An operator of automated assembly cells needs a three-jaw pneumatic parallel gripper for robots that pick up round parts and centre them. It runs the robots itself and repairs their tooling in its own workshop. Its fitters must be able to add grease with the gripper on the robot, and to change a worn jaw on the bench with hand tools. The halls are dry but dusty. Copper-alloy parts, PTFE and silicone are barred, because traces of them spoil later coating. About 1,000 grippers are needed a year.

Each cell supplies filtered air through its own valve. Fingers, switches and part retainers are already in stock, so their connections are fixed.

| Need | Target or limit |
|---|---|
| Jaw stroke | 6 mm each, moving together |
| Closing force | 223 N at each jaw, at 6 bar |
| Closing time | 0.104 s at 6 bar |
| Part held | 3.4 kg |
| Static load | 600 N along the axis; on one jaw, 14 N m in its direction of travel and 13 N m sideways |
| Repeatability | 0.05 mm |
| Air | 2 to 8 bar |
| Height | 48 mm at most |
| Width | inside a 95 mm circle, jaws open, without air fittings |
| Mass | 520 g at most |
| Protection | IP40 |
| Wrist plate | 64 mm round; three fixings on a 56 mm circle, M6 from below or M5 from above; two opposite 4 mm dowels on the same circle, each 30° from a fixing |
| Air connections | M5 side fittings, or two feeds in the plate at 25 mm radius, 20° each side of the third fixing |
| Fingers | two M4 screws with 6 mm centring bushes, 13 mm apart |
| Switches | two, magnetic, 4 mm round, fitted with the gripper on the robot |
| Part retainer | three columns, made for 6 mm holes on a 30 mm circle |

The designer's answer:

## What the jaws ask of the air

Three jaws at 223 N need 669 N in all, at 6 bar. Strength is set by 8 bar, and by the case where one finger meets the part first and its jaw takes the whole thrust. A 3.4 kg part weighs 33 N. Fingers with friction 0.15 hold 3 × 223 × 0.15 = 100 N, three times that.

## One piston inside a 56 mm bolt circle

A single piston keeps the jaws in step. An M6 thread on the 56 mm circle comes within 25 mm of the axis, so a 50 mm bore would touch it. With a 12 mm rod, a 40 mm bore gives 686 N closing at 6 bar, and with the 1.06 to 1 gearing chosen below the jaws would need 92% efficiency. A 43 mm bore gives 803 N and needs 78%, but on 20 mm fingers an estimated 73% arrives: 208 N a jaw. Longer rod arms on the levers, 10 mm, would raise that to 245 N, but they take 1.2 mm more piston travel and run the lever pockets into the cylinder screws. A 45 mm bore gives π/4 × (45² − 12²) × 0.6 = 886 N, needs 71%, and leaves 2.5 mm of wall beside the threads. I take 45 mm.

## Turning a vertical push into three radial ones

| Choice | Taken | Alternative | Why it loses |
|---|---|---|---|
| Drive to the jaws | Three elbow levers | Wedge slots at 45° | With friction 0.1 on slope and guide, about 72% arrives: 212 N a jaw |
| | | Wedge slots at 30° | Enough force, but 10.4 mm of piston stroke and 12 mm of loaded sliding per jaw stroke; a lever's eye slides 1.7 mm on its pin |
| Housing | Head and cylinder cup, bolted together | One housing with a lid at the wrist | A scored bore would scrap the jaw guides too |

Each lever has an 8.5 mm arm in a groove of the rod and an 8 mm arm in a socket under its jaw. The arms are at right angles, so the ratio stays 1.06 over the whole stroke. Without friction each jaw gets 886 / 3 × 1.06 = 313 N.

The piston moves 7.01 mm, which gives the jaw joints 6.6 mm. Play takes 0.10 mm at the jaw's tip, 0.09 mm at the rod's and about 0.07 mm at the eye, leaving about 6.34 mm of driven stroke. Tolerances can take 0.31 mm of that: 0.14 mm through the three lengths that set the piston's stops, at ±0.05 mm each; 0.12 mm at the levers' tips and their seats, at ±0.03 mm each; and 0.05 mm through the eye, at ±0.01 mm, and the two arms, at ±0.02 mm. At least 6.03 mm remains, where a piston stroke of 6.69 mm would leave 5.73 mm. The piston stops on the cup's floor and on a boss of the head, so at the ends the levers stop only the jaws and fingers, not the piston.

## The small sections that carry the thrust

**Lever.** At 8 bar, opening, each rod tip takes 1,272 / 3 = 424 N. The worst section is 2.7 mm deep, 5.8 mm thick and 2.5 mm from the tip: 148 MPa, or 444 MPa if one jaw takes everything, before the notch effect. This calls for case-hardened steel.

**Rod neck.** The tips leave room for 6.5 mm. Closing at 8 bar on one jaw, 1,182 N acts 6 mm off the axis: 263 MPa in bending plus 36 MPa in tension, before the notch effect. The rod is hardened, with 1.5 mm root radii.

**Lever pin.** The jaw's 451 N and the rod's 424 N add up to 619 N on a 4 mm pin. It bears on 6 mm of aluminium each side, at 13 MPa. Only 1.3 mm of aluminium remains between the pin bore and the jaw guide.

**Rod guides.** Bronze and PTFE bushes are barred. The ground rod runs greased in two hard-anodised bores, 12 and 16 mm, made in one chucking. They must keep the piston's rim, with 0.25 mm all round, off the cylinder.

## Jaws in plain T-guides

When open, a jaw still has about 27 mm in its guide. The 14 N m becomes a couple of 14,000 / 18 = 778 N, with a peak of about 31 MPa on the two 1.9 mm wide shoulders. The 13 N m sideways gives about 17 MPa. Both suit hardened steel on anodised aluminium. The neck has 0.06 mm of play before coating and guides the jaw sideways.

## Keeping it under 48 mm

The piston is dished by 3.3 mm, so that the head's boss sinks into it. The webs between the arms reach 23.5 mm from the axis: enough to roof the cylinder's 46.8 mm mouth, yet 0.25 mm clear of an 8.5 mm M5 screw head.

## Air and switches

Each side port meets an upright drilling from the wrist plate, then a 1.5 mm duct into the bore. Closing in 0.104 s drives air through the duct at about 56 m/s (1,477 mm² × 67 mm/s / 1.77 mm²). Screws plug the bottom ports when hoses are used; pressed balls close the ducts' outer ends.

A ring magnet rides on the piston. Two slots up the cup take the switches from above, between two arms, and their leads leave the same way. The gripper has no wiring of its own.

Each box is also to hold two parts for the cell's closing line, to be fitted close to the gripper: a piloted check valve with a hand vent and, between it and the gripper, a pressure switch. Neither is in the model yet; both must be chosen before release.

## Materials and processes at 1,000 a year

Bar stock and machining suit this number. Moulded or forged blanks would still need their fits machined.

| Piece | Material | Process | What it asks of the shape |
|---|---|---|---|
| Body (head) | Aluminium 6061-T6 | Turned, milled, drilled, hard anodised | Both rod guides reached from one side |
| Cylinder | Aluminium 6061-T6 | Turned, drilled, milled, hard anodised, bore polished | 20° ramps where seals enter |
| Piston | Stainless 303 | Turned, milled | Round, except the square pilot |
| Rod | Stainless 420 | Turned, milled, hardened, ground | Open groove for the wheel |
| Jaw, 3 | Stainless 420 | Milled, hardened, ground | Reliefs beside the neck |
| Lever, 3 | 16MnCr5 | Milled, case-hardened, ground | One flat outline |
| Top cover | Stainless 304 | Laser-cut, tumbled | Flat, 0.8 mm |

Bought: three NBR O-rings, magnet, pins, dowel, screws, balls and label. The check valve and pressure switch for the box are still to be added.

## Locking the jaws in without screws

1. The rod goes into the head from above.
2. Each lever hooks into the rod's groove and swings into its pocket. Its 24 mm pin is held between two M5 set screws: 34 mm of arm less 2 × 5 mm.
3. The top cover is laid in. The rod is lifted 3.9 mm past open, so the levers lie back and the jaws slide in over them.
4. The rod is drawn down, and the levers swing up into the jaws' sockets. The groove must be greased, or the levers may jam.
5. Piston, magnet and seal go on with one M5 screw. The piston now limits the rod's rise and traps the jaws, and the jaws trap the cover.
6. The cup follows, with three M4 screws. At 8 bar each carries about 440 N.

To change a jaw, the fitter takes the gripper off the robot, removes cup and piston, and lifts the rod. The lever pins stay in. One M5 port is meant to grease all three guides on the robot.

## Check against the brief

| Target | Verdict |
|---|---|
| Stroke 6 mm | Met by calculation: 6.34 mm at nominal sizes, and 6.03 mm with every tolerance against it |
| 223 N a jaw | To be tested. Estimate: 258 N at the jaw's face and 208 × 1,477 / 1,339 = 229 N on 20 mm fingers, only 3% in hand; fingers longer than about 24 mm would fall short, so the operator must say how long the stock ones are. If they are longer, the levers' ratio must change |
| 0.104 s | To be tested, with the check valve in place |
| 3.4 kg | Met at 6 bar: 229 N a jaw holds 3.1 times the weight at friction 0.15. At 2 bar the part would slip, so the manual must have the robot lift it only while the pressure switch planned for the closing line reads 6 bar or more. The operator has still to be asked whether that limit will do |
| 600 N; 14 and 13 N m | Met by calculation: 600 N on one jaw's shoulders is 6 MPa and the moments give 31 and 17 MPa, where 6061-T6 yields at about 275 MPa |
| 0.05 mm repeatability | To be tested; air takes up the play the same way each time |
| 2 to 8 bar | To be tested; 2 bar gives 295 N closing against an estimated 50 N of seal drag |
| Height 48 mm | Met: 43.3 mm |
| 95 mm circle | Met: 85 mm, with the jaws at the outer end of their play |
| 520 g | Met: 461 g |
| IP40 | To be tested with a 1 mm wire; the widest gap, at the guides' corner reliefs, is about 0.8 mm |
| Wrist plate | Met. M5 screws have only 0.1 mm of play in the 5.1 mm thread cores, so a rough plate needs M6 from below |
| Air, fingers, switches, retainer | Met for fit; the switches' response to the magnet is to be tested |
| Barred materials | Met, if grease, sealant and adhesive are free of silicone, PTFE and copper, and so are the pressure switch and check valve, which are often brass |
| Grease on the robot | To be tested: the port is within reach, but grease must get past the levers to all three guides. If it doesn't, each arm needs a port |
| Jaw change with hand tools | Met, with hex keys, a pin spanner and a long M5 screw to move the rod; thread locker and seat sealant must be renewed |
| 1,000 a year | Not shown: machining from bar suits it, but the machine hours, with 3,000 jaws and 3,000 levers, must be worked out |

Trade-offs that remain:
- The wall over the lever pins, the levers and the rod's neck have least in hand when one jaw takes all the thrust. All three need a fatigue calculation with their notches, and a load test at 8 bar.
- The magnet is bonded by its flat face only, so that the warm piston can grow inside it.
- If the air fails, friction alone would hold the part. That hazard stays open until the closing line has its piloted check valve. The valve will keep the pressure in, so fitters must prop the part and let off the trapped air by the hand vent before they touch the jaws.
- The jaw guides have no wipers, so fine dust can enter and they need regular grease, at an interval that a dust test must set.

design.py (build123d, millimetres) builds the pieces and their assembly, and ends with product, the parts list, where each made piece names the folder of its shop programs. Its other words: bodies: what moves as one, the first standing still; joins: how the copies of a body hold; joints: a tree, each at 0 in the pose drawn; stops: copies that meet at the end of a range; loops: pins that close a linkage; order: each copy with the way it comes from, and how far; show: about six seconds of the product at work; stands: false if it is held, hung or bolted down; mounted: what a wall, door or bench holds; along: threaded on before the wire is fixed; part_of: the larger machine; carries: the load of its use; yearly: how many are made in a year; spec: the ratings, loads, sizes and flows of such a product; turn: leaves its place by turning; drives: what moves each axis; tools: tool points with their payload.

FILE: design.py
"""Three-jaw pneumatic parallel gripper, size 64: one piston works three T-guided jaws through elbow levers."""
from math import asin, cos, degrees, pi, radians, sin, sqrt, tan

from build123d import *


# ---- Mechanism; the jaws stand open
ARMS = (90, 210, 330)
VALLEYS = tuple((arm + 60) % 360 for arm in ARMS)
FRONT = VALLEYS[1]
STROKE = 6
LOST_MOTION = 0.6  # the most that play at the levers' tips and eyes, and tolerances, can take from a jaw's stroke
TRAVEL = STROKE + LOST_MOTION
BORE_D = 45
ROD_D = 12
PIVOT_R, PIVOT_Z = 13.8, 5.7  # lever pins, from the axis and above the body's underside
ROD_ARM, JAW_ARM = 8.5, 8  # the lever's two arms
PISTON_STROKE = TRAVEL * ROD_ARM / JAW_ARM
SWING = degrees(asin(TRAVEL / 2 / JAW_ARM))
PLAY = 0.06  # running fits, before anodising
LEAD_IN = 0.3
RAMP = 20  # slope of every edge that a fitted seal passes
DRILL_POINT, JIG_POINT = 140, 118
REAM_STOCK, REAM_RUNOUT = 0.2, 0.8
PITCH = {3: 0.5, 4: 0.7, 5: 0.8, 6: 1}

# ---- Seals: O-rings (bore, cord); the sliding ones are squeezed 11 and 13%, the still one 20%
PISTON_RING, ROD_RING, SPIGOT_RING = (42, 1.8), (12, 1.5), (43, 1.5)
PISTON_GLAND_D, ROD_GLAND_D, SPIGOT_GLAND_D = 41.8, 14.55, 43.4
PISTON_GLAND_W, GLAND_W = 2.4, 2
REGISTER_D, REGISTER_Z, MOUTH_D = 45.8, 15.4, 46.8  # the bore widens above the piston seal's track, so that the seal goes in clear of duct B

# ---- Body; z = 0 is its underside
HEAD_D, HEAD_H, HEAD_EDGE = 79, 20, 0.4
ARM_W, ARM_CORNER_R, VALLEY_R = 34, 4, 8
WEB_R, WEB_H, WEB_BLEND_R = 23.5, 2.5, 10  # the webs that roof the bore between the arms
NECK_W, FOOT_W, FOOT_H, GUIDE_Z, GUIDE_EDGE = 12, 18, 5, 9, 0.2  # T-guides
CORNER_D, CORNER_Y, CORNER_FROM = 1.5, 8.6, 35  # reliefs in the guides' lower corners, only as deep as a cutter reaches
RECESS_D, RECESS_DEPTH, RECESS_BLEND_R = 20, 1, 2
HEAD_GUIDE_D, CHAMBER_FLOOR = 16, -2.65  # upper rod guide: three lands between the lever pockets
CHAMBER_D = HEAD_GUIDE_D + 2 * LEAD_IN
SPIGOT_D = REGISTER_D - 0.1  # spigot and register both grow in anodising
SPIGOT_H, SPIGOT_GLAND_Z = 5, -2.6
BOSS_D, BOSS_H, ROD_GLAND_Z = 20, 8.8, -4.5  # lower rod guide; its end is the piston's upper stop
POCKET_W, POCKET_LEAD_TO = 6, 19.1  # the sides have a lead-in; the end has none, and stops the laid-back lever well short of dead centre
POCKETS = ((0, 20.4, 1.9), (0, 9, CHAMBER_FLOOR))  # from, to, floor; the first seats the lever's hub for pinning, the second vents the room under the rod's head
RETAINER_R, RETAINER_D, RETAINER_DEPTH = 15, 6, 12  # holes for the columns of the optional part retainer; their depth
WINDOW_W, WINDOW_H, WINDOW_Z = 4.7, 8.5, 13.5
PIN_D, PIN_L, PIN_BORE_D = 4, 24, 4.02
GRUB_M, GRUB_L, GRUB_KEY = 5, 5, 2.5
PIN_SPOT_D, GREASE_SPOT_D, GRUB_SPOT_DEPTH, BLEND_RISE = 6, 5.4, 0.1, 1.2
GRUB_THREAD, GRUB_DRILL = 6.5, 8
GREASE_ARM, GREASE_R = ARMS[1], 23  # M5 grease and purge port
GREASE_D, GREASE_DEPTH = 2.5, 15.5

# ---- Cylinder; z = 0 is the mounting face
CYLINDER_D, CYLINDER_H, CYLINDER_EDGE = 64, 22.3, 0.5
FLOOR = 3
MOUNT_R, MOUNT_D = 28, 5.1  # M5 screws pass from above, through the cores of the M6 threads (6H: 5.15 at most)
MOUNT_M, MOUNT_THREAD = 6, 12  # M6 screws from below
LOCATE_AT, LOCATE_D, LOCATE_DEPTH = (0, 180), 4, 7  # for ISO 2338 dowels in the wrist plate
SCREW_R, SCREW_M, SCREW_L = 27.25, 4, 25
SCREW_HEAD_D, SCREW_HEAD_H, SCREW_KEY = 7, 4, 3
SCREW_CLEAR_D, SCREW_SINK_D, SCREW_SINK = 4.5, 7.5, 4.5
DOWEL_AT, DOWEL_D, DOWEL_L, DOWEL_DEPTH = 350, 3, 10, 5.3  # clocks the body on the cylinder
DOWEL_PRESS_D, DOWEL_SLIP_D = DOWEL_D - 0.02, DOWEL_D + 0.03
PORT_AT, PORT_Z, PORT_M = (FRONT - 15, FRONT + 15), 10, 5  # M5 air ports: A opens, B closes
SPOT_D, SPOT_DEPTH = 9, 0.4
PORT_THREAD, PORT_DRILL = 5, 7
DUCT_AT, DUCT_Z = (FRONT - 20, FRONT + 20), (4, 16.3)  # cross drillings under and over the piston
DUCT_D = 1.5
BALL_D = 2
BALL_SEAT_D, BALL_SEAT_DEPTH = 1.95, 2  # the ball swages its own seal into the reamed seat
RISER_R, RISER_DEPTH = 25, (12.5, 17.5)  # from the M3 bottom ports to side ports and cross drillings
PLUG_M, PLUG_THREAD = 3, 4  # M3 bottom ports; for supply without hoses, 3.5 x 1 O-rings in the wrist plate seal round them
PLUG_L, PLUG_KEY, PLUG_SINK = 3, 1.5, 0.2
SWITCH_AT = (VALLEYS[0] - 15, VALLEYS[0] + 15)  # C-slots for 4 mm round magnetic switches, which slide in from above, between two arms
SWITCH_D, SWITCH_MOUTH, SWITCH_DEPTH = 4.2, 3.2, 6.5
SWITCH_R = CYLINDER_D / 2 - SWITCH_DEPTH + SWITCH_D / 2
LABEL_AT, LABEL_W, LABEL_H, LABEL_Z, LABEL_R, LABEL_T = 326, 26.5, 14.3, 10.8, 2, 0.1

# ---- Piston; z = 0 is its lower stop face
PISTON_D = BORE_D - 0.5  # the rod's two guides keep the rim off the bore
STOP_D, STOP_H = 18, 0.5
PISTON_H = CYLINDER_H - SPIGOT_H - FLOOR - PISTON_STROKE - STOP_H
PISTON_GLAND_Z = 3
MAGNET_D, MAGNET_BORE, MAGNET_H, MAGNET_Z = 40, 32, 2, 5
MAGNET_HUB_D = MAGNET_BORE - 0.2
DISH_D, DISH_Z = BOSS_D + 1, CYLINDER_H - BOSS_H - FLOOR - PISTON_STROKE
SQUARE_W, SQUARE_R, SQUARE_H = 7.5, 2, 2.5  # centres the rod and keeps it from turning with the screw
TIE_M, TIE_L, TIE_HEAD_D, TIE_KEY = 5, 12, 11.2, 3  # ISO 10642 piston screw
TIE_CLEAR_D, TIE_SINK = 5.3, 0.2
SPANNER_R, SPANNER_D, SPANNER_DEPTH = 14, 3, 3  # two holes hold the piston while its screw is tightened

# ---- Rod; z = 0 is its seat on the piston
JOURNAL_D, ROD_HEAD_D, ROD_END_D = ROD_D - PLAY, HEAD_GUIDE_D - PLAY, 11.1
TIP_SEAT = 4  # width of the rod's groove and of the jaws' sockets
GROOVE_D, GROOVE_ROOT_R = 6.5, 1.5
FLANK_D, FLANK_RELIEF = 13, 0.6  # outside the tips' track the flanks fall away from the lever's arm
FLANGE_H, COLLAR_H, ROOT_R = 2.6, 3, 0.5
GROOVE_Z = BOSS_H + PIVOT_Z + PISTON_STROKE / 2
FLANGE_Z, ROD_TOP = GROOVE_Z - TIP_SEAT / 2 - FLANGE_H, GROOVE_Z + TIP_SEAT / 2 + COLLAR_H
SQUARE_DEPTH, TIE_THREAD, TIE_DRILL = SQUARE_H + 0.3, 10, 12

# ---- Lever; the origin is the middle of its eye
LEVER_T = POCKET_W - 0.2
HUB_D, EYE_D = 7, PIN_D + 0.04
TIP_D = TIP_SEAT - 0.1  # tips and sockets stay as hardened
TAPER, THROAT_R, CROOK_R = 22, 1.6, 4

# ---- Jaw; the origin is on the guide's floor, under its inner end
JAW_L, JAW_H, JAW_OPEN_R, JAW_EDGE = 31.3, 12, 10.05, 0.25
JAW_R = JAW_OPEN_R + LOST_MOTION / 2  # the open jaw stands in the middle of its play
JAW_W, JAW_FOOT_W = NECK_W - PLAY, FOOT_W - 0.3
JAW_SOLE, JAW_SHOULDER = PLAY / 2, FOOT_H - PLAY / 2
MITRE = 1.8  # the feet clear each other when shut
RELIEF_W, RELIEF_LEAN, RELIEF_ROOT = 0.8, 15, (JAW_W / 2 - 0.1, JAW_SHOULDER - 0.15)
FINGER_X, FINGER_PITCH = 13.6, 13
FINGER_HOLES = ((FINGER_X, 0), (FINGER_X + FINGER_PITCH, 0))
SEAT_D, FINGER_M = 6, 4  # H8 seats for 6 mm centring bushes, and M4 finger screws
SEAT_DEPTH, FINGER_THREAD, FINGER_DRILL = 2.5, 8, 9.3
SOCKET_X = PIVOT_R + STROKE / 2 - JAW_OPEN_R - TIP_SEAT / 2
SOCKET_W, SOCKET_R, SOCKET_DEPTH = 9.2, 1.6, 7
ENTRY_W, ENTRY_DEPTH = 7, 3.7  # passes over the laid-back lever
FLARE_W, FLARE_TIP = 6.2, 0.5  # the socket's outer wall flares at 45 degrees; going in, the jaw stops with it on the lever's tip
FLARE_X = SOCKET_X + TIP_SEAT - FLARE_TIP
SCALLOP_X, SCALLOP_DEPTH = -5, 2.5  # clears the rod's head
SLIT_L, SLIT_H = 8.2, 1.2  # takes the top cover

# ---- Top cover
COVER_D, COVER_ARM_W = RECESS_D - 0.4, NECK_W - 0.4
COVER_T, COVER_REACH, COVER_CORNER_R = 0.8, 11.5, 0.5
SLIT_Z = HEAD_H - RECESS_DEPTH - GUIDE_Z - (SLIT_H - COVER_T) / 2

ON_BASE = (Align.CENTER, Align.CENTER, Align.MIN)
FROM_LEFT = (Align.MIN, Align.CENTER)


def polar(angle, along, across=0, z=0):
    """The point so far along a ray from the axis, and so far to its left."""
    c, s = cos(radians(angle)), sin(radians(angle))
    return (along * c - across * s, along * s + across * c, z)


def facing(angle, along, across=0, z=0):
    """An upright plane that looks outward along a ray; its y is up."""
    return Plane(polar(angle, along, across, z), x_dir=polar(angle + 90, 1), z_dir=polar(angle, 1))


def flank(arm, along, side):
    """The plane on an arm's left (1) or right (-1) flank, level with the lever pins."""
    return facing(arm + 90 * side, ARM_W / 2, -side * along, PIVOT_Z)


def below(angle, radius):
    return Plane(polar(angle, radius), z_dir=(0, 0, -1))


def tap_drill(thread):
    return thread - PITCH[thread]


def point_length(d, angle=DRILL_POINT):
    return d / 2 / tan(radians(angle / 2))


def hole_form(*steps, point=DRILL_POINT, chamfered=None):
    """A stepped hole down from z = 0: (diameter, depth) for each step, a drill point, and a lead-in on one step."""
    outline, top = [(0, 0)], 0
    for k, (d, depth) in enumerate(steps):
        outline += [(d / 2 + LEAD_IN, -top), (d / 2, -top - LEAD_IN)] if k == chamfered else [(d / 2, -top)]
        outline.append((d / 2, -depth))
        top = depth
    with BuildPart(mode=Mode.PRIVATE) as form:
        with BuildSketch(Plane.XZ):
            Polygon(*dict.fromkeys(outline), (0, -top - point_length(d, point)), align=None)
        revolve(axis=Axis.Z)
    return form.part


def dowel_hole(d, depth):
    return hole_form((d, depth), (round(d) - REAM_STOCK, depth + REAM_RUNOUT), chamfered=0)


def grub_hole(spot_d):
    """A spotted M5 hole in a flank; the spot starts above the flank, where a valley's blend rises."""
    with BuildPart(mode=Mode.PRIVATE) as form:
        add(hole_form((GRUB_M, GRUB_THREAD), (tap_drill(GRUB_M), GRUB_DRILL), point=JIG_POINT))
        with Locations((0, 0, BLEND_RISE)):
            add(hole_form((spot_d, BLEND_RISE + GRUB_SPOT_DEPTH), point=JIG_POINT))
    return form.part


def socket_form(length, width, depth, corner_r=SOCKET_R):
    with BuildPart(mode=Mode.PRIVATE) as form:
        with BuildSketch():
            RectangleRounded(length, width, corner_r)
        extrude(amount=depth)
        fillet(form.edges().group_by(Axis.Z)[-1], ROOT_R)
    return form.part


def pocket_mouth():
    """The lead-in along a lever pocket's sides; z = 0 is the guide's floor."""
    with BuildPart(mode=Mode.PRIVATE) as form:
        with BuildSketch():
            with Locations((POCKET_LEAD_TO / 2, 0)):
                SlotCenterToCenter(POCKET_LEAD_TO, POCKET_W + 2 * LEAD_IN)
        extrude(amount=2 * LEAD_IN, both=True)
        chamfer(form.edges().group_by(Axis.Z)[0], 2 * LEAD_IN)
    return form.part


def guide_mouth(width):
    """Two points on the lead-in at which a guide's wall meets the arm's end, the outer one first."""
    start = sqrt((HEAD_D / 2) ** 2 - (width / 2) ** 2) - HEAD_EDGE
    return [(start + 2, width / 2 + 2), (start, width / 2)]


def gland(face_d, floor_d, z, width=GLAND_W):
    """The corners of an O-ring groove, going upward."""
    return [(face_d / 2, z - width / 2), (floor_d / 2, z - width / 2), (floor_d / 2, z + width / 2), (face_d / 2, z + width / 2)]


def ramp_length(small_d, large_d):
    return (large_d - small_d) / 2 / tan(radians(RAMP))


def star_outline(d, arm_w, reach, corner_r):
    """A disc that blends into three arms: the top cover, and its recess."""
    with BuildSketch(mode=Mode.PRIVATE) as outline:
        Circle(d / 2)
        with PolarLocations(0, len(ARMS), ARMS[0]):
            RectangleRounded(reach, arm_w, corner_r, align=FROM_LEFT)
        ends = [v for edge in outline.edges().filter_by(GeomType.LINE) for v in edge.vertices()]
        fillet(ShapeList(ends).sort_by_distance((0, 0, 0))[:6], RECESS_BLEND_R)
    return outline.sketch


def recess_outline():
    return star_outline(RECESS_D, NECK_W, RECESS_D, NECK_W / 2 - COVER_CORNER_R)


def head_outline(webs):
    """The three arms, with webs between them or with round valleys."""
    with BuildSketch(mode=Mode.PRIVATE) as outline:
        with PolarLocations(0, len(ARMS), ARMS[0]):
            Rectangle(HEAD_D, ARM_W, align=FROM_LEFT)
        Circle(HEAD_D / 2, mode=Mode.INTERSECT)
        if webs:
            with PolarLocations(0, len(VALLEYS), VALLEYS[0]):
                Rectangle(WEB_R, ARM_W, align=FROM_LEFT)
        fillet(outline.vertices().sort_by_distance((0, 0, 0))[-6:], ARM_CORNER_R)
        inner = outline.vertices().sort_by_distance((0, 0, 0))
        fillet(inner[:6] if webs else inner[:3], WEB_BLEND_R if webs else VALLEY_R)
    return outline.sketch


def make_body():
    with BuildPart() as body:
        # Head and webs
        extrude(head_outline(webs=False), amount=HEAD_H)
        chamfer(body.edges().group_by(Axis.Z)[-1], HEAD_EDGE)
        extrude(head_outline(webs=True), amount=WEB_H)
        chamfer(body.edges().group_by(Axis.Z)[0], LEAD_IN)
        # Spigot: it centres the cylinder, roofs its bore and carries the rod's boss
        with BuildSketch(Plane.XZ):
            Polygon((0, -BOSS_H), (BOSS_D / 2 - LEAD_IN, -BOSS_H), (BOSS_D / 2, LEAD_IN - BOSS_H), (BOSS_D / 2, -SPIGOT_H),
                    (SPIGOT_D / 2 - LEAD_IN, -SPIGOT_H), (SPIGOT_D / 2, LEAD_IN - SPIGOT_H),
                    *gland(SPIGOT_D, SPIGOT_GLAND_D, SPIGOT_GLAND_Z), (SPIGOT_D / 2, 0), (0, 0), align=None)
        revolve(axis=Axis.Z)
        # The rod's two guides and the lever chamber
        with BuildSketch(Plane.XZ):
            Polygon((0, -BOSS_H), (ROD_D / 2 + LEAD_IN, -BOSS_H), (ROD_D / 2, LEAD_IN - BOSS_H), *gland(ROD_D, ROD_GLAND_D, ROD_GLAND_Z),
                    (ROD_D / 2, CHAMBER_FLOOR - LEAD_IN), (ROD_D / 2 + LEAD_IN, CHAMBER_FLOOR), (HEAD_GUIDE_D / 2, CHAMBER_FLOOR),
                    (HEAD_GUIDE_D / 2, GUIDE_Z - LEAD_IN), (CHAMBER_D / 2, GUIDE_Z), (CHAMBER_D / 2, HEAD_H), (0, HEAD_H), align=None)
        revolve(axis=Axis.Z, mode=Mode.SUBTRACT)
        # The top cover's recess
        with BuildSketch(Plane.XY.offset(HEAD_H)):
            add(recess_outline())
        extrude(amount=-RECESS_DEPTH, mode=Mode.SUBTRACT)
        # T-guides
        for arm in ARMS:
            with BuildSketch(facing(arm, 0)):
                Polygon((0, GUIDE_Z), (FOOT_W / 2, GUIDE_Z), (FOOT_W / 2, GUIDE_Z + FOOT_H), (NECK_W / 2, GUIDE_Z + FOOT_H),
                        (NECK_W / 2, HEAD_H - GUIDE_EDGE), (NECK_W / 2 + GUIDE_EDGE, HEAD_H), (0, HEAD_H), align=None)
                mirror(about=Plane.YZ)
            extrude(amount=HEAD_D, mode=Mode.SUBTRACT)
        for width, height in ((NECK_W, HEAD_H), (FOOT_W, FOOT_H)):
            mouth = guide_mouth(width)
            with BuildSketch(Plane.XY.offset(GUIDE_Z)):
                with PolarLocations(0, len(ARMS), ARMS[0]):
                    Polygon(*mouth, *[(x, -y) for x, y in reversed(mouth)], align=None)
            extrude(amount=height, mode=Mode.SUBTRACT)
        with BuildSketch(*[facing(arm, CORNER_FROM, side * CORNER_Y, GUIDE_Z) for arm in ARMS for side in (1, -1)]):
            Circle(CORNER_D / 2)
        extrude(amount=HEAD_D / 2 - CORNER_FROM, mode=Mode.SUBTRACT)
        # Lever pockets
        for start, end, floor in POCKETS:
            with BuildSketch(Plane.XY.offset(floor)):
                with PolarLocations((start + end) / 2, len(ARMS), ARMS[0]):
                    SlotCenterToCenter(end - start, POCKET_W)
            extrude(amount=GUIDE_Z - floor, mode=Mode.SUBTRACT)
        with Locations(*[Location((0, 0, GUIDE_Z), arm) for arm in ARMS]):
            add(pocket_mouth(), mode=Mode.SUBTRACT)
        with BuildSketch(Plane.XY.offset(HEAD_H)):
            with PolarLocations(RETAINER_R, len(VALLEYS), VALLEYS[0]):
                Circle(RETAINER_D / 2)
        extrude(amount=-RETAINER_DEPTH, mode=Mode.SUBTRACT)
        chamfer(body.edges(Select.LAST).group_by(Axis.Z)[-1], GUIDE_EDGE)
        with BuildSketch(*[facing(valley, RETAINER_R, z=WINDOW_Z) for valley in VALLEYS]):
            SlotOverall(WINDOW_H, WINDOW_W, rotation=90)
        extrude(amount=WEB_R - RETAINER_R, mode=Mode.SUBTRACT)
        with BuildSketch(*[flank(arm, PIVOT_R, 1) for arm in ARMS]):
            Circle(PIN_BORE_D / 2)
        extrude(amount=-ARM_W, mode=Mode.SUBTRACT)
        with Locations(*[flank(arm, PIVOT_R, side) for arm in ARMS for side in (1, -1)]):
            add(grub_hole(PIN_SPOT_D), mode=Mode.SUBTRACT)
        # Grease port, into a lever pocket
        with Locations(flank(GREASE_ARM, GREASE_R, 1)):
            add(grub_hole(GREASE_SPOT_D), mode=Mode.SUBTRACT)
            add(hole_form((GREASE_D, GREASE_DEPTH), point=JIG_POINT), mode=Mode.SUBTRACT)
        # Threads for the cylinder's screws, and the hole for its dowel
        with PolarLocations(SCREW_R, len(ARMS), ARMS[0]):
            Cylinder(SCREW_M / 2, GUIDE_Z, align=ON_BASE, mode=Mode.SUBTRACT)
        with Locations(below(DOWEL_AT, SCREW_R)):
            add(dowel_hole(DOWEL_SLIP_D, DOWEL_DEPTH), mode=Mode.SUBTRACT)
    return body.part


def make_cylinder():
    outer, bore, edge = CYLINDER_D / 2, BORE_D / 2, CYLINDER_EDGE
    with BuildPart() as cylinder:
        with BuildSketch(Plane.XZ):
            Polygon((0, 0), (outer - edge, 0), (outer, edge), (outer, CYLINDER_H - edge), (outer - edge, CYLINDER_H),
                    (MOUTH_D / 2, CYLINDER_H), (REGISTER_D / 2, CYLINDER_H - ramp_length(REGISTER_D, MOUTH_D)), (REGISTER_D / 2, REGISTER_Z),
                    (bore, REGISTER_Z - ramp_length(BORE_D, REGISTER_D)), (bore, FLOOR), (0, FLOOR), align=None)
        revolve(axis=Axis.Z)
        # Wrist plate face: three M6 threads and two dowel holes on a 56 mm circle
        with Locations(*[below(valley, MOUNT_R) for valley in VALLEYS]):
            add(hole_form((MOUNT_M, MOUNT_THREAD), (MOUNT_D, CYLINDER_H), chamfered=0), mode=Mode.SUBTRACT)
        with Locations(*[polar(valley, MOUNT_R, z=CYLINDER_H - LEAD_IN) for valley in VALLEYS]):
            Cone(MOUNT_D / 2, MOUNT_D / 2 + LEAD_IN, LEAD_IN, align=ON_BASE, mode=Mode.SUBTRACT)
        with Locations(*[below(angle, MOUNT_R) for angle in LOCATE_AT]):
            add(dowel_hole(LOCATE_D, LOCATE_DEPTH), mode=Mode.SUBTRACT)
        # Screws and dowel to the body
        with Locations(*[below(arm, SCREW_R) for arm in ARMS]):
            add(hole_form((SCREW_SINK_D, SCREW_SINK), (SCREW_CLEAR_D, CYLINDER_H)), mode=Mode.SUBTRACT)
        with Locations(polar(DOWEL_AT, SCREW_R, z=CYLINDER_H)):
            add(dowel_hole(DOWEL_PRESS_D, DOWEL_DEPTH), mode=Mode.SUBTRACT)
        # Air ways: side port, riser from the bottom port, cross drilling into the bore
        for port, duct, duct_z, riser in zip(PORT_AT, DUCT_AT, DUCT_Z, RISER_DEPTH):
            with Locations(facing(port, outer, z=PORT_Z)):
                add(hole_form((SPOT_D, SPOT_DEPTH), (PORT_M, SPOT_DEPTH + PORT_THREAD), (tap_drill(PORT_M), SPOT_DEPTH + PORT_DRILL), chamfered=1), mode=Mode.SUBTRACT)
            with Locations(below(duct, RISER_R)):
                add(hole_form((PLUG_M, PLUG_THREAD), (tap_drill(PLUG_M), riser)), mode=Mode.SUBTRACT)
            with Locations(facing(duct, outer, z=duct_z)):
                add(hole_form((BALL_SEAT_D, BALL_SEAT_DEPTH), point=JIG_POINT), mode=Mode.SUBTRACT)
                add(hole_form((DUCT_D, outer - bore + 1)), mode=Mode.SUBTRACT)
        # Switch slots
        with BuildSketch():
            with Locations(*[Location(polar(angle, SWITCH_R), angle) for angle in SWITCH_AT]):
                Circle(SWITCH_D / 2)
                Rectangle(outer, SWITCH_MOUTH, align=FROM_LEFT)
        extrude(amount=CYLINDER_H, mode=Mode.SUBTRACT)
        with Locations(*[polar(angle, SWITCH_R, z=CYLINDER_H - LEAD_IN) for angle in SWITCH_AT]):
            Cone(SWITCH_D / 2, SWITCH_D / 2 + LEAD_IN, LEAD_IN, align=ON_BASE, mode=Mode.SUBTRACT)
    return cylinder.part


def make_piston():
    rim, hub = PISTON_D / 2, MAGNET_HUB_D / 2
    with BuildPart() as piston:
        with BuildSketch(Plane.XZ):
            Polygon((0, 0), (STOP_D / 2 - STOP_H, 0), (STOP_D / 2, STOP_H), (rim - LEAD_IN, STOP_H), (rim, STOP_H + LEAD_IN),
                    *gland(PISTON_D, PISTON_GLAND_D, PISTON_GLAND_Z, PISTON_GLAND_W), (rim, MAGNET_Z - LEAD_IN), (rim - LEAD_IN, MAGNET_Z),
                    (hub, MAGNET_Z), (hub, PISTON_H - LEAD_IN), (hub - LEAD_IN, PISTON_H),
                    (DISH_D / 2 + LEAD_IN, PISTON_H), (DISH_D / 2, PISTON_H - LEAD_IN), (DISH_D / 2, DISH_Z), (0, DISH_Z), align=None)
        revolve(axis=Axis.Z)
        # Square pilot for the rod
        with BuildSketch(Plane.XY.offset(DISH_Z)):
            RectangleRounded(SQUARE_W - PLAY, SQUARE_W - PLAY, SQUARE_R)
        extrude(amount=SQUARE_H)
        chamfer(piston.edges(Select.LAST).group_by(Axis.Z)[-1], LEAD_IN)
        # Piston screw and spanner holes
        with Locations(below(0, 0)):
            CounterSinkHole(TIE_CLEAR_D / 2, TIE_HEAD_D / 2 + TIE_SINK, counter_sink_angle=90)
        with Locations(*[below(angle, SPANNER_R).offset(-STOP_H) for angle in (0, 180)]):
            add(hole_form((SPANNER_D, SPANNER_DEPTH)), mode=Mode.SUBTRACT)
    return piston.part


def groove_outline():
    """The section of the groove for the levers' tips, about its middle."""
    half = [(GROOVE_D / 2, -TIP_SEAT / 2), (FLANK_D / 2, -TIP_SEAT / 2), (ROD_HEAD_D / 2, -TIP_SEAT / 2 - FLANK_RELIEF)]
    with BuildSketch(mode=Mode.PRIVATE) as outline:
        Polygon(*half, *[(r, -z) for r, z in reversed(half)], align=None)
        fillet(outline.vertices().group_by(Axis.X)[0], GROOVE_ROOT_R)
    return outline.sketch


def make_rod():
    journal, head = JOURNAL_D / 2, ROD_HEAD_D / 2
    with BuildPart() as rod:
        with BuildSketch(Plane.XZ) as section:
            Polygon((0, 0), (ROD_END_D / 2, 0), (journal, ramp_length(ROD_END_D, JOURNAL_D)), (journal, FLANGE_Z), (head - LEAD_IN, FLANGE_Z),
                    (head, FLANGE_Z + LEAD_IN), (head, ROD_TOP - LEAD_IN), (head - LEAD_IN, ROD_TOP), (0, ROD_TOP), align=None)
            fillet(section.vertices().sort_by_distance((journal, FLANGE_Z, 0))[0], ROOT_R)
            with Locations((0, GROOVE_Z)):
                add(groove_outline(), mode=Mode.SUBTRACT)
        revolve(axis=Axis.Z)
        # Square socket and thread for the piston
        add(socket_form(SQUARE_W, SQUARE_W, SQUARE_DEPTH, SQUARE_R), mode=Mode.SUBTRACT)
        with Locations(below(0, 0)):
            add(hole_form((TIE_M, TIE_THREAD), (tap_drill(TIE_M), TIE_DRILL)), mode=Mode.SUBTRACT)
    return rod.part


def lever_outline():
    """An elbow: the arm along -x reaches the rod, the arm along +y the jaw."""
    root_x, root_y, _ = polar(90 - TAPER, HUB_D / 2)
    with BuildSketch(mode=Mode.PRIVATE) as outline:
        Circle(HUB_D / 2)
        for angle, length in ((90, JAW_ARM), (180, ROD_ARM)):
            tip_y = root_y - (length - root_x) * tan(radians(TAPER))
            Polygon((0, 0), (root_x, -root_y), (length, -tip_y), (length, tip_y), (root_x, root_y), rotation=angle, align=None)
            with Locations(polar(angle, length)):
                Circle(TIP_D / 2)
        ends = [v for edge in outline.edges().filter_by(GeomType.LINE) for v in edge.vertices()]
        fillet(ShapeList(ends).sort_by_distance((0, 0, 0))[-4:], THROAT_R)
        fillet(outline.vertices().sort_by_distance(polar(135, HUB_D / 2))[0], CROOK_R)
    return outline.sketch


def make_lever():
    with BuildPart() as lever:
        extrude(lever_outline(), amount=LEVER_T / 2, both=True)
        Hole(EYE_D / 2)
        chamfer(lever.edges(Select.LAST).filter_by(GeomType.CIRCLE), LEAD_IN)
    return lever.part


def make_jaw():
    neck, foot, edge = JAW_W / 2, JAW_FOOT_W / 2, JAW_EDGE
    with BuildPart() as jaw:
        # Inverted T, with a grinding relief beside the neck
        with BuildSketch(Plane.YZ):
            Polygon((0, JAW_SOLE), (foot - edge, JAW_SOLE), (foot, JAW_SOLE + edge), (foot, JAW_SHOULDER - edge),
                    (foot - edge, JAW_SHOULDER), (neck, JAW_SHOULDER), (neck, JAW_H), (0, JAW_H), align=None)
            with Locations(Location(RELIEF_ROOT, -RELIEF_LEAN)):
                Rectangle(RELIEF_W, FOOT_H, align=Align.MIN, mode=Mode.SUBTRACT)
            mirror(about=Plane.YZ)
        extrude(amount=JAW_L, dir=(1, 0, 0))
        chamfer(jaw.edges().group_by(Axis.Z)[-1], edge)
        with BuildSketch():
            Polygon((0, neck), (MITRE, foot), (0, foot), align=None)
            mirror(about=Plane.XZ)
        extrude(amount=FOOT_H, dir=(0, 0, 1), mode=Mode.SUBTRACT)
        # Broken corners on the end that stands out
        for side, z, height in ((foot, 0, FOOT_H), (neck, FOOT_H, JAW_H)):
            with BuildSketch(Plane.XY.offset(z)):
                with Locations((JAW_L, side), (JAW_L, -side)):
                    RegularPolygon(edge, 4)
            extrude(amount=height, mode=Mode.SUBTRACT)
        # Socket for the lever, its flare, the way in to it, and room for the rod's head
        with Locations((SOCKET_X + TIP_SEAT / 2, 0)):
            add(socket_form(TIP_SEAT, SOCKET_W, SOCKET_DEPTH), mode=Mode.SUBTRACT)
        with BuildSketch():
            with Locations((FLARE_X, 0)):
                SlotCenterToCenter(FLARE_W, 2 * (ENTRY_DEPTH + FLARE_TIP), rotation=90)
        extrude(amount=ENTRY_DEPTH + FLARE_TIP / 2, taper=45, mode=Mode.SUBTRACT)
        add(socket_form(2 * (SOCKET_X + TIP_SEAT / 2), ENTRY_W, ENTRY_DEPTH), mode=Mode.SUBTRACT)
        with Locations((SCALLOP_X, 0)):
            Cylinder(CHAMBER_D / 2, SCALLOP_DEPTH, align=ON_BASE, mode=Mode.SUBTRACT)
        # Slit for the top cover
        with BuildSketch(Plane.XY.offset(SLIT_Z)):
            Rectangle(SLIT_L, FOOT_W, align=FROM_LEFT)
        extrude(amount=SLIT_H, mode=Mode.SUBTRACT)
        # Finger face
        with Locations(*[(x, y, JAW_H) for x, y in FINGER_HOLES]):
            add(hole_form((SEAT_D, SEAT_DEPTH), (FINGER_M, FINGER_THREAD), (tap_drill(FINGER_M), FINGER_DRILL)), mode=Mode.SUBTRACT)
    return jaw.part


def make_top_cover():
    with BuildPart() as cover:
        extrude(star_outline(COVER_D, COVER_ARM_W, COVER_REACH, COVER_CORNER_R), amount=COVER_T)
    return cover.part


def make_o_ring(bore, cord):
    with BuildPart() as ring:
        Torus((bore + cord) / 2, cord / 2)
    return ring.part


def make_magnet():
    with BuildPart() as magnet:
        Cylinder(MAGNET_D / 2, MAGNET_H, align=ON_BASE)
        Hole(MAGNET_BORE / 2)
    return magnet.part


def make_pin(d, length):
    with BuildPart() as pin:
        Cylinder(d / 2, length, align=ON_BASE)
        chamfer(pin.edges().filter_by(GeomType.CIRCLE), LEAD_IN)
    return pin.part


def make_set_screw(thread, length, key):
    with BuildPart() as screw:
        with BuildSketch():
            Circle(thread / 2)
        extrude(amount=-length)
        chamfer(screw.edges().filter_by(GeomType.CIRCLE), PITCH[thread] / 2)
        with BuildSketch():
            RegularPolygon(key / 2, 6, major_radius=False)
        extrude(amount=-0.4 * length, mode=Mode.SUBTRACT)
    return screw.part


def make_cap_screw():
    with BuildPart() as screw:
        Cylinder(SCREW_HEAD_D / 2, SCREW_HEAD_H, align=ON_BASE)
        chamfer(screw.edges().group_by(Axis.Z)[-1], LEAD_IN)
        with BuildSketch():
            Circle(SCREW_M / 2)
        extrude(amount=-SCREW_L)
        with BuildSketch(Plane.XY.offset(SCREW_HEAD_H)):
            RegularPolygon(SCREW_KEY / 2, 6, major_radius=False)
        extrude(amount=-SCREW_HEAD_H / 2, mode=Mode.SUBTRACT)
    return screw.part


def make_piston_screw():
    with BuildPart() as screw:
        with BuildSketch(Plane.XZ):
            Polygon((0, 0), (0, -TIE_L), (TIE_M / 2, -TIE_L), (TIE_M / 2, (TIE_M - TIE_HEAD_D) / 2), (TIE_HEAD_D / 2, 0), align=None)
        revolve(axis=Axis.Z)
        chamfer(screw.edges().filter_by(GeomType.CIRCLE).sort_by(Axis.Z)[0], PITCH[TIE_M] / 2)
        with BuildSketch():
            RegularPolygon(TIE_KEY / 2, 6, major_radius=False)
        extrude(amount=-0.4 * TIE_M, mode=Mode.SUBTRACT)
    return screw.part


def make_ball():
    with BuildPart() as ball:
        Sphere(BALL_D / 2)
    return ball.part


def make_label():
    with BuildPart() as label:
        with BuildSketch():
            Circle(CYLINDER_D / 2 + LABEL_T)
            Circle(CYLINDER_D / 2, mode=Mode.SUBTRACT)
        extrude(amount=LABEL_H, both=True)
        with BuildSketch(facing(LABEL_AT, 0)):
            RectangleRounded(LABEL_W, LABEL_H, LABEL_R)
        extrude(amount=CYLINDER_D, mode=Mode.INTERSECT)
    return label.part


def pivot(arm):
    return polar(arm, PIVOT_R, z=CYLINDER_H + PIVOT_Z)


def lever_place(arm):
    return Plane(pivot(arm), x_dir=polar(arm, 1), z_dir=polar(arm - 90, 1)).location * Rot(0, 0, -SWING)


def rod_tip(arm):
    return tuple((lever_place(arm) * Pos(-ROD_ARM, 0)).position)


if __name__ == "__main__":
    head = Pos(0, 0, CYLINDER_H)
    raised = Pos(0, 0, FLOOR + PISTON_STROKE)
    jaw, lever, lever_pin, ball, cap_screw = make_jaw(), make_lever(), make_pin(PIN_D, PIN_L), make_ball(), make_cap_screw()
    grub, plug = make_set_screw(GRUB_M, GRUB_L, GRUB_KEY), make_set_screw(PLUG_M, PLUG_L, PLUG_KEY)
    assembly = Compound(children=[
        Location() * make_cylinder(),  # Cylinder-1
        head * make_body(),  # Body-1
        head * Pos(0, 0, HEAD_H - RECESS_DEPTH) * make_top_cover(),  # Top cover-1
        raised * make_piston(),  # Piston-1
        raised * Pos(0, 0, MAGNET_Z) * make_magnet(),  # Magnet-1
        raised * Pos(0, 0, DISH_Z) * make_rod(),  # Rod-1
        raised * below(0, 0).offset(-TIE_SINK).location * make_piston_screw(),  # Piston screw-1
        raised * Pos(0, 0, PISTON_GLAND_Z) * make_o_ring(*PISTON_RING),  # Piston seal-1
        head * Pos(0, 0, ROD_GLAND_Z) * make_o_ring(*ROD_RING),  # Rod seal-1
        head * Pos(0, 0, SPIGOT_GLAND_Z) * make_o_ring(*SPIGOT_RING),  # Spigot seal-1
        *[head * Location(polar(arm, JAW_R, z=GUIDE_Z), arm) * jaw for arm in ARMS],  # Jaw
        *[lever_place(arm) * lever for arm in ARMS],  # Lever
        *[head * facing(arm + 90, -PIN_L / 2, -PIVOT_R, PIVOT_Z).location * lever_pin for arm in ARMS],  # Lever pin
        *[head * flank(arm, PIVOT_R, side).location * grub for arm in ARMS for side in (1, -1)],  # Pin screw
        head * flank(GREASE_ARM, GREASE_R, 1).location * grub,  # Grease plug-1
        *[below(arm, SCREW_R).offset(-SCREW_SINK).location * cap_screw for arm in ARMS],  # Cylinder screw
        Pos(polar(DOWEL_AT, SCREW_R, z=CYLINDER_H - DOWEL_L / 2)) * make_pin(DOWEL_D, DOWEL_L),  # Dowel-1
        *[facing(angle, (CYLINDER_D - BALL_D) / 2, z=z).location * ball for angle, z in zip(DUCT_AT, DUCT_Z)],  # Ball plug
        *[below(angle, RISER_R).offset(-PLUG_SINK).location * plug for angle in DUCT_AT],  # Port plug
        Pos(0, 0, LABEL_Z) * make_label(),  # Label-1
    ])

UP, DOWN = [0, 0, 1], [0, 0, -1]
NUMBERED = list(enumerate(ARMS, 1))
PISTON_SET = ["Piston-1", "Rod-1", "Piston screw-1", "Magnet-1", "Piston seal-1"]
TOP = CYLINDER_H + GUIDE_Z + JAW_H
ANODISED = "#4a4d52 anodised"
LOCKED = [  # anaerobic thread locker; on the plugs, and under the piston screw's head and the rod's seat, it is also the seal
    *[[f"Pin screw-{n}", "Body-1"] for n in range(1, 2 * len(ARMS) + 1)],
    *[[f"Cylinder screw-{n}", "Body-1"] for n, _ in NUMBERED],
    ["Grease plug-1", "Body-1"], ["Port plug-1", "Cylinder-1"], ["Port plug-2", "Cylinder-1"],
    ["Piston screw-1", "Rod-1"], ["Piston screw-1", "Piston-1"], ["Rod-1", "Piston-1"],
]

# ---- Ratings; closing is the weaker way, since the rod takes from the piston's face
RATED_BAR, PEAK_BAR = 6, 8
THRUST_A_BAR = pi / 4 * (BORE_D ** 2 - ROD_D ** 2) / 10
THRUST, PEAK_THRUST = round(RATED_BAR * THRUST_A_BAR), round(PEAK_BAR * THRUST_A_BAR)
JAW_FORCE, AXIAL_LOAD, CLOSING_TIME = 223, 600, 0.104
ROLL_MOMENT, PITCH_MOMENT, FINGER_L = 13000, 14000, 50  # N mm on a jaw, from the end of the user's finger
FINGER_R = JAW_R + FINGER_X + FINGER_PITCH / 2

product = {
    "name": "Three-jaw pneumatic parallel gripper, size 64",
    "yearly": 1000,
    "part_of": "industrial robot",
    "stands": False,
    "mounted": ["Cylinder-1"],
    "pieces": {
        "Body": {"folder": "body", "material": "aluminium 6061-T6", "finish": ANODISED},
        "Cylinder": {"folder": "cylinder", "material": "aluminium 6061-T6", "finish": ANODISED},
        "Piston": {"folder": "piston", "material": "stainless steel 303", "finish": "stainless steel"},
        "Rod": {"folder": "rod", "material": "stainless steel 420", "finish": "stainless steel"},
        "Jaw": {"folder": "jaw", "material": "stainless steel 420", "finish": "stainless steel"},
        "Lever": {"folder": "lever", "material": "case-hardening steel 16MnCr5", "finish": "steel"},
        "Top cover": {"folder": "top_cover", "material": "stainless steel 304", "finish": "stainless steel"},
        "Piston seal": {"bought": "ORING {}x{}".format(*PISTON_RING), "material": "rubber NBR", "finish": "black rubber"},
        "Spigot seal": {"bought": "ORING {}x{}".format(*SPIGOT_RING), "material": "rubber NBR", "finish": "black rubber"},
        "Rod seal": {"bought": "ORING {}x{}".format(*ROD_RING), "material": "rubber NBR", "finish": "black rubber"},
        "Magnet": {"bought": f"epoxy-coated neodymium ring magnet {MAGNET_D} x {MAGNET_BORE} x {MAGNET_H}", "material": "neodymium", "finish": "black paint", "grams": 6.8},
        "Lever pin": {"bought": f"hardened and ground dowel pin ISO 8734 {PIN_D} x {PIN_L}", "material": "bearing steel 100Cr6", "finish": "steel", "grams": 2.4},
        "Dowel": {"bought": f"ISO2338 {DOWEL_D}x{DOWEL_L}"},
        "Pin screw": {"bought": f"ISO4026 M{GRUB_M}x{GRUB_L}", "finish": "zinc steel"},
        "Grease plug": {"bought": f"ISO4026 M{GRUB_M}x{GRUB_L}", "finish": "zinc steel"},
        "Port plug": {"bought": f"ISO4026 M{PLUG_M}x{PLUG_L}", "finish": "zinc steel"},
        "Cylinder screw": {"bought": f"ISO4762 M{SCREW_M}x{SCREW_L}", "finish": "zinc steel"},
        "Piston screw": {"bought": f"ISO10642 M{TIE_M}x{TIE_L}", "finish": "zinc steel"},
        "Ball plug": {"bought": f"BALL {BALL_D}", "finish": "chrome"},
        "Label": {"bought": "blank self-adhesive polyester label", "material": "PET", "finish": "white plastic", "grams": 0.06},
    },
    "bodies": {
        "housing": ["Cylinder-1", "Body-1"],
        "piston": PISTON_SET,
        **{f"lever {n}": [f"Lever-{n}"] for n, _ in NUMBERED},
        **{f"jaw {n}": [f"Jaw-{n}"] for n, _ in NUMBERED},
    },
    "joins": [
        # Flexible, silicone-free epoxy, 0.1 thick, under the ring's flat face only: the gap round the hub stays dry, so that the warm piston can grow
        ["Magnet-1", "Piston-1", "glue"],
        ["Label-1", "Cylinder-1", "glue"],
        ["Dowel-1", "Cylinder-1", "press"],
        ["Ball plug-1", "Cylinder-1", "press"],
        ["Ball plug-2", "Cylinder-1", "press"],
        *[[*pair, "glue"] for pair in LOCKED],
    ],
    "joints": [
        {"name": "grip", "type": "slide", "on": "housing", "moves": "piston", "at": [0, 0, FLOOR + PISTON_STROKE], "axis": DOWN, "range": [0, PISTON_STROKE]},
        *[{"name": f"lever {n}", "type": "hinge", "on": "housing", "moves": f"lever {n}", "at": pivot(arm),
           "axis": polar(arm - 90, 1), "range": [0, 2 * SWING]} for n, arm in NUMBERED],
        *[{"name": f"jaw {n}", "type": "slide", "on": "housing", "moves": f"jaw {n}", "at": polar(arm, JAW_R + JAW_L / 2, z=CYLINDER_H + GUIDE_Z + FOOT_H / 2),
           "axis": polar(arm, -1), "range": [0, TRAVEL]} for n, arm in NUMBERED],
    ],
    "loops": [
        *[{"type": "slot", "between": ["piston", f"lever {n}"], "at": rod_tip(arm),
           "axis": polar(arm - 90, 1), "along": polar(arm, 1)} for n, arm in NUMBERED],
        *[{"type": "slot", "between": [f"jaw {n}", f"lever {n}"], "at": tuple((lever_place(arm) * Pos(0, JAW_ARM)).position),
           "axis": polar(arm - 90, 1), "along": UP} for n, arm in NUMBERED],
    ],
    "stops": [
        {"joint": "grip", "at": 0, "between": ["Piston-1", "Body-1"]},
        {"joint": "grip", "at": PISTON_STROKE, "between": ["Piston-1", "Cylinder-1"]},
    ],
    # Supply: air at 2 to 8 bar from an outside 5/2 valve; the gripper has no electrics. Thrust is rated at 6 bar, and peaks at 8.
    "drives": [{"joint": "grip", "by": ["Cylinder-1", "Piston-1"], "rated": THRUST, "peak": PEAK_THRUST, "speed": round(PISTON_STROKE / CLOSING_TIME)}],
    "tools": [{"on": "Jaw-1", "at": polar(ARMS[0], FINGER_R, z=TOP), "payload_kg": 3.4}],
    "carries": [{"on": [f"Jaw-{n}" for n, _ in NUMBERED], "newtons": AXIAL_LOAD}],
    "order": [
        {"put": ["Body-1"]},
        {"put": ["Rod seal-1", "Spigot seal-1"], "from": DOWN, "travel": 10},
        # Only the rod's ramped end passes its seal; the fixture's plunger then holds the rod from below, by its thread
        {"put": ["Rod-1"], "from": UP, "travel": 35},
        # Each greased lever is gripped by its upright arm, hooked into the rod's groove, swung down until its hub lies on the pocket's floor, and pinned
        *[step for n, arm in NUMBERED for step in (
            {"put": [f"Lever-{n}"], "turn": {"at": rod_tip(arm), "axis": polar(arm - 90, 1), "angle": 40}, "path": [polar(arm, 4.1), [0, 0, 25]]},
            {"put": [f"Pin screw-{2 * n}"], "from": polar(arm - 90, 1), "travel": 30},
            {"put": [f"Lever pin-{n}"], "from": polar(arm + 90, 1), "travel": 55},
            {"put": [f"Pin screw-{2 * n - 1}"], "from": polar(arm + 90, 1), "travel": 30},
        )],
        {"put": ["Top cover-1"], "from": UP, "travel": 10},
        # The plunger lifts the rod 3.9 past open, until the levers lie back at 52 degrees on the ends of their pockets.
        # Each jaw slides along its greased guide, over its lever, and stops on the tip; drawn down again, the rod swings the tips up and pulls all three jaws home.
        *[{"put": [f"Jaw-{n}"], "from": polar(arm, 1), "travel": 35} for n, arm in NUMBERED],
        {"group": "piston", "steps": [
            {"put": ["Piston-1"]},
            {"put": ["Magnet-1"], "from": UP, "travel": 10},
            {"put": ["Piston seal-1"], "from": DOWN, "travel": 10},
        ]},
        # The piston limits the rod's rise, and so locks the jaws in
        {"put": ["@piston"], "from": DOWN, "travel": 15},
        {"put": ["Piston screw-1"], "from": DOWN, "travel": 20},
        {"group": "cylinder", "steps": [
            {"put": ["Cylinder-1"]},
            *[{"put": [f"Ball plug-{n}"], "from": polar(angle, 1), "travel": 10} for n, angle in enumerate(DUCT_AT, 1)],
            {"put": ["Port plug-1", "Port plug-2"], "from": DOWN, "travel": 10},
            {"put": ["Dowel-1"], "from": UP, "travel": 10},
        ]},
        {"put": ["@cylinder"], "from": DOWN, "travel": 25},
        {"put": [f"Cylinder screw-{n}" for n, _ in NUMBERED], "from": DOWN, "travel": 35},
        # From the one port, grease reaches all three pockets and guides through the ring room under the rod's head
        {"put": ["Grease plug-1"], "from": polar(GREASE_ARM + 90, 1), "travel": 30},
        {"put": ["Label-1"], "from": polar(LABEL_AT, 1), "travel": 20},
    ],
    "show": [
        {"move": {"grip": PISTON_STROKE}, "seconds": 1.5},
        {"move": {"grip": 0}, "seconds": 1.5},
        {"move": {"grip": PISTON_STROKE}, "seconds": 0.6},
        {"move": {"grip": PISTON_STROKE}, "seconds": 1.2},
        {"move": {"grip": 0}, "seconds": 1.2},
    ],
    "spec": {
        "grams": 461,
        "size": [None, None, TOP],
        "ip": 40,
        "mates": [["Cylinder-1", f"PCD {2 * MOUNT_R}"], ["Cylinder-1", "M6"], ["Cylinder-1", "M5"], ["Cylinder-1", "M3"], ["Jaw-1", "M4"]],
        "work": [{"drive": "grip", "by": "fluid", "out": f"jaw {n}", "travel": STROKE, "newtons": JAW_FORCE, "rated": THRUST} for n, _ in NUMBERED],
        "loads": [
            {"in": "Cylinder-1", "bar": PEAK_BAR},
            {"joint": "grip", "newtons": PEAK_THRUST},
            *[{"on": "Jaw-1", "newtons": moment / FINGER_L, "way": polar(way, 1), "at": polar(ARMS[0], FINGER_R, z=TOP + FINGER_L)}
              for moment, way in ((PITCH_MOMENT, ARMS[0]), (ROLL_MOMENT, ARMS[0] + 90))],
        ],
        # Port A feeds the room under the piston and port B the room over it; the piston seal keeps them apart
        "flows": [{"of": "air", "bar": PEAK_BAR, "in": polar(port, CYLINDER_D / 2 - 2, z=PORT_Z), "out": polar(duct, BORE_D / 2 - 0.7, z=z), "bore": 1.2}
                  for port, duct, z in zip(PORT_AT, DUCT_AT, DUCT_Z)],
    },
}
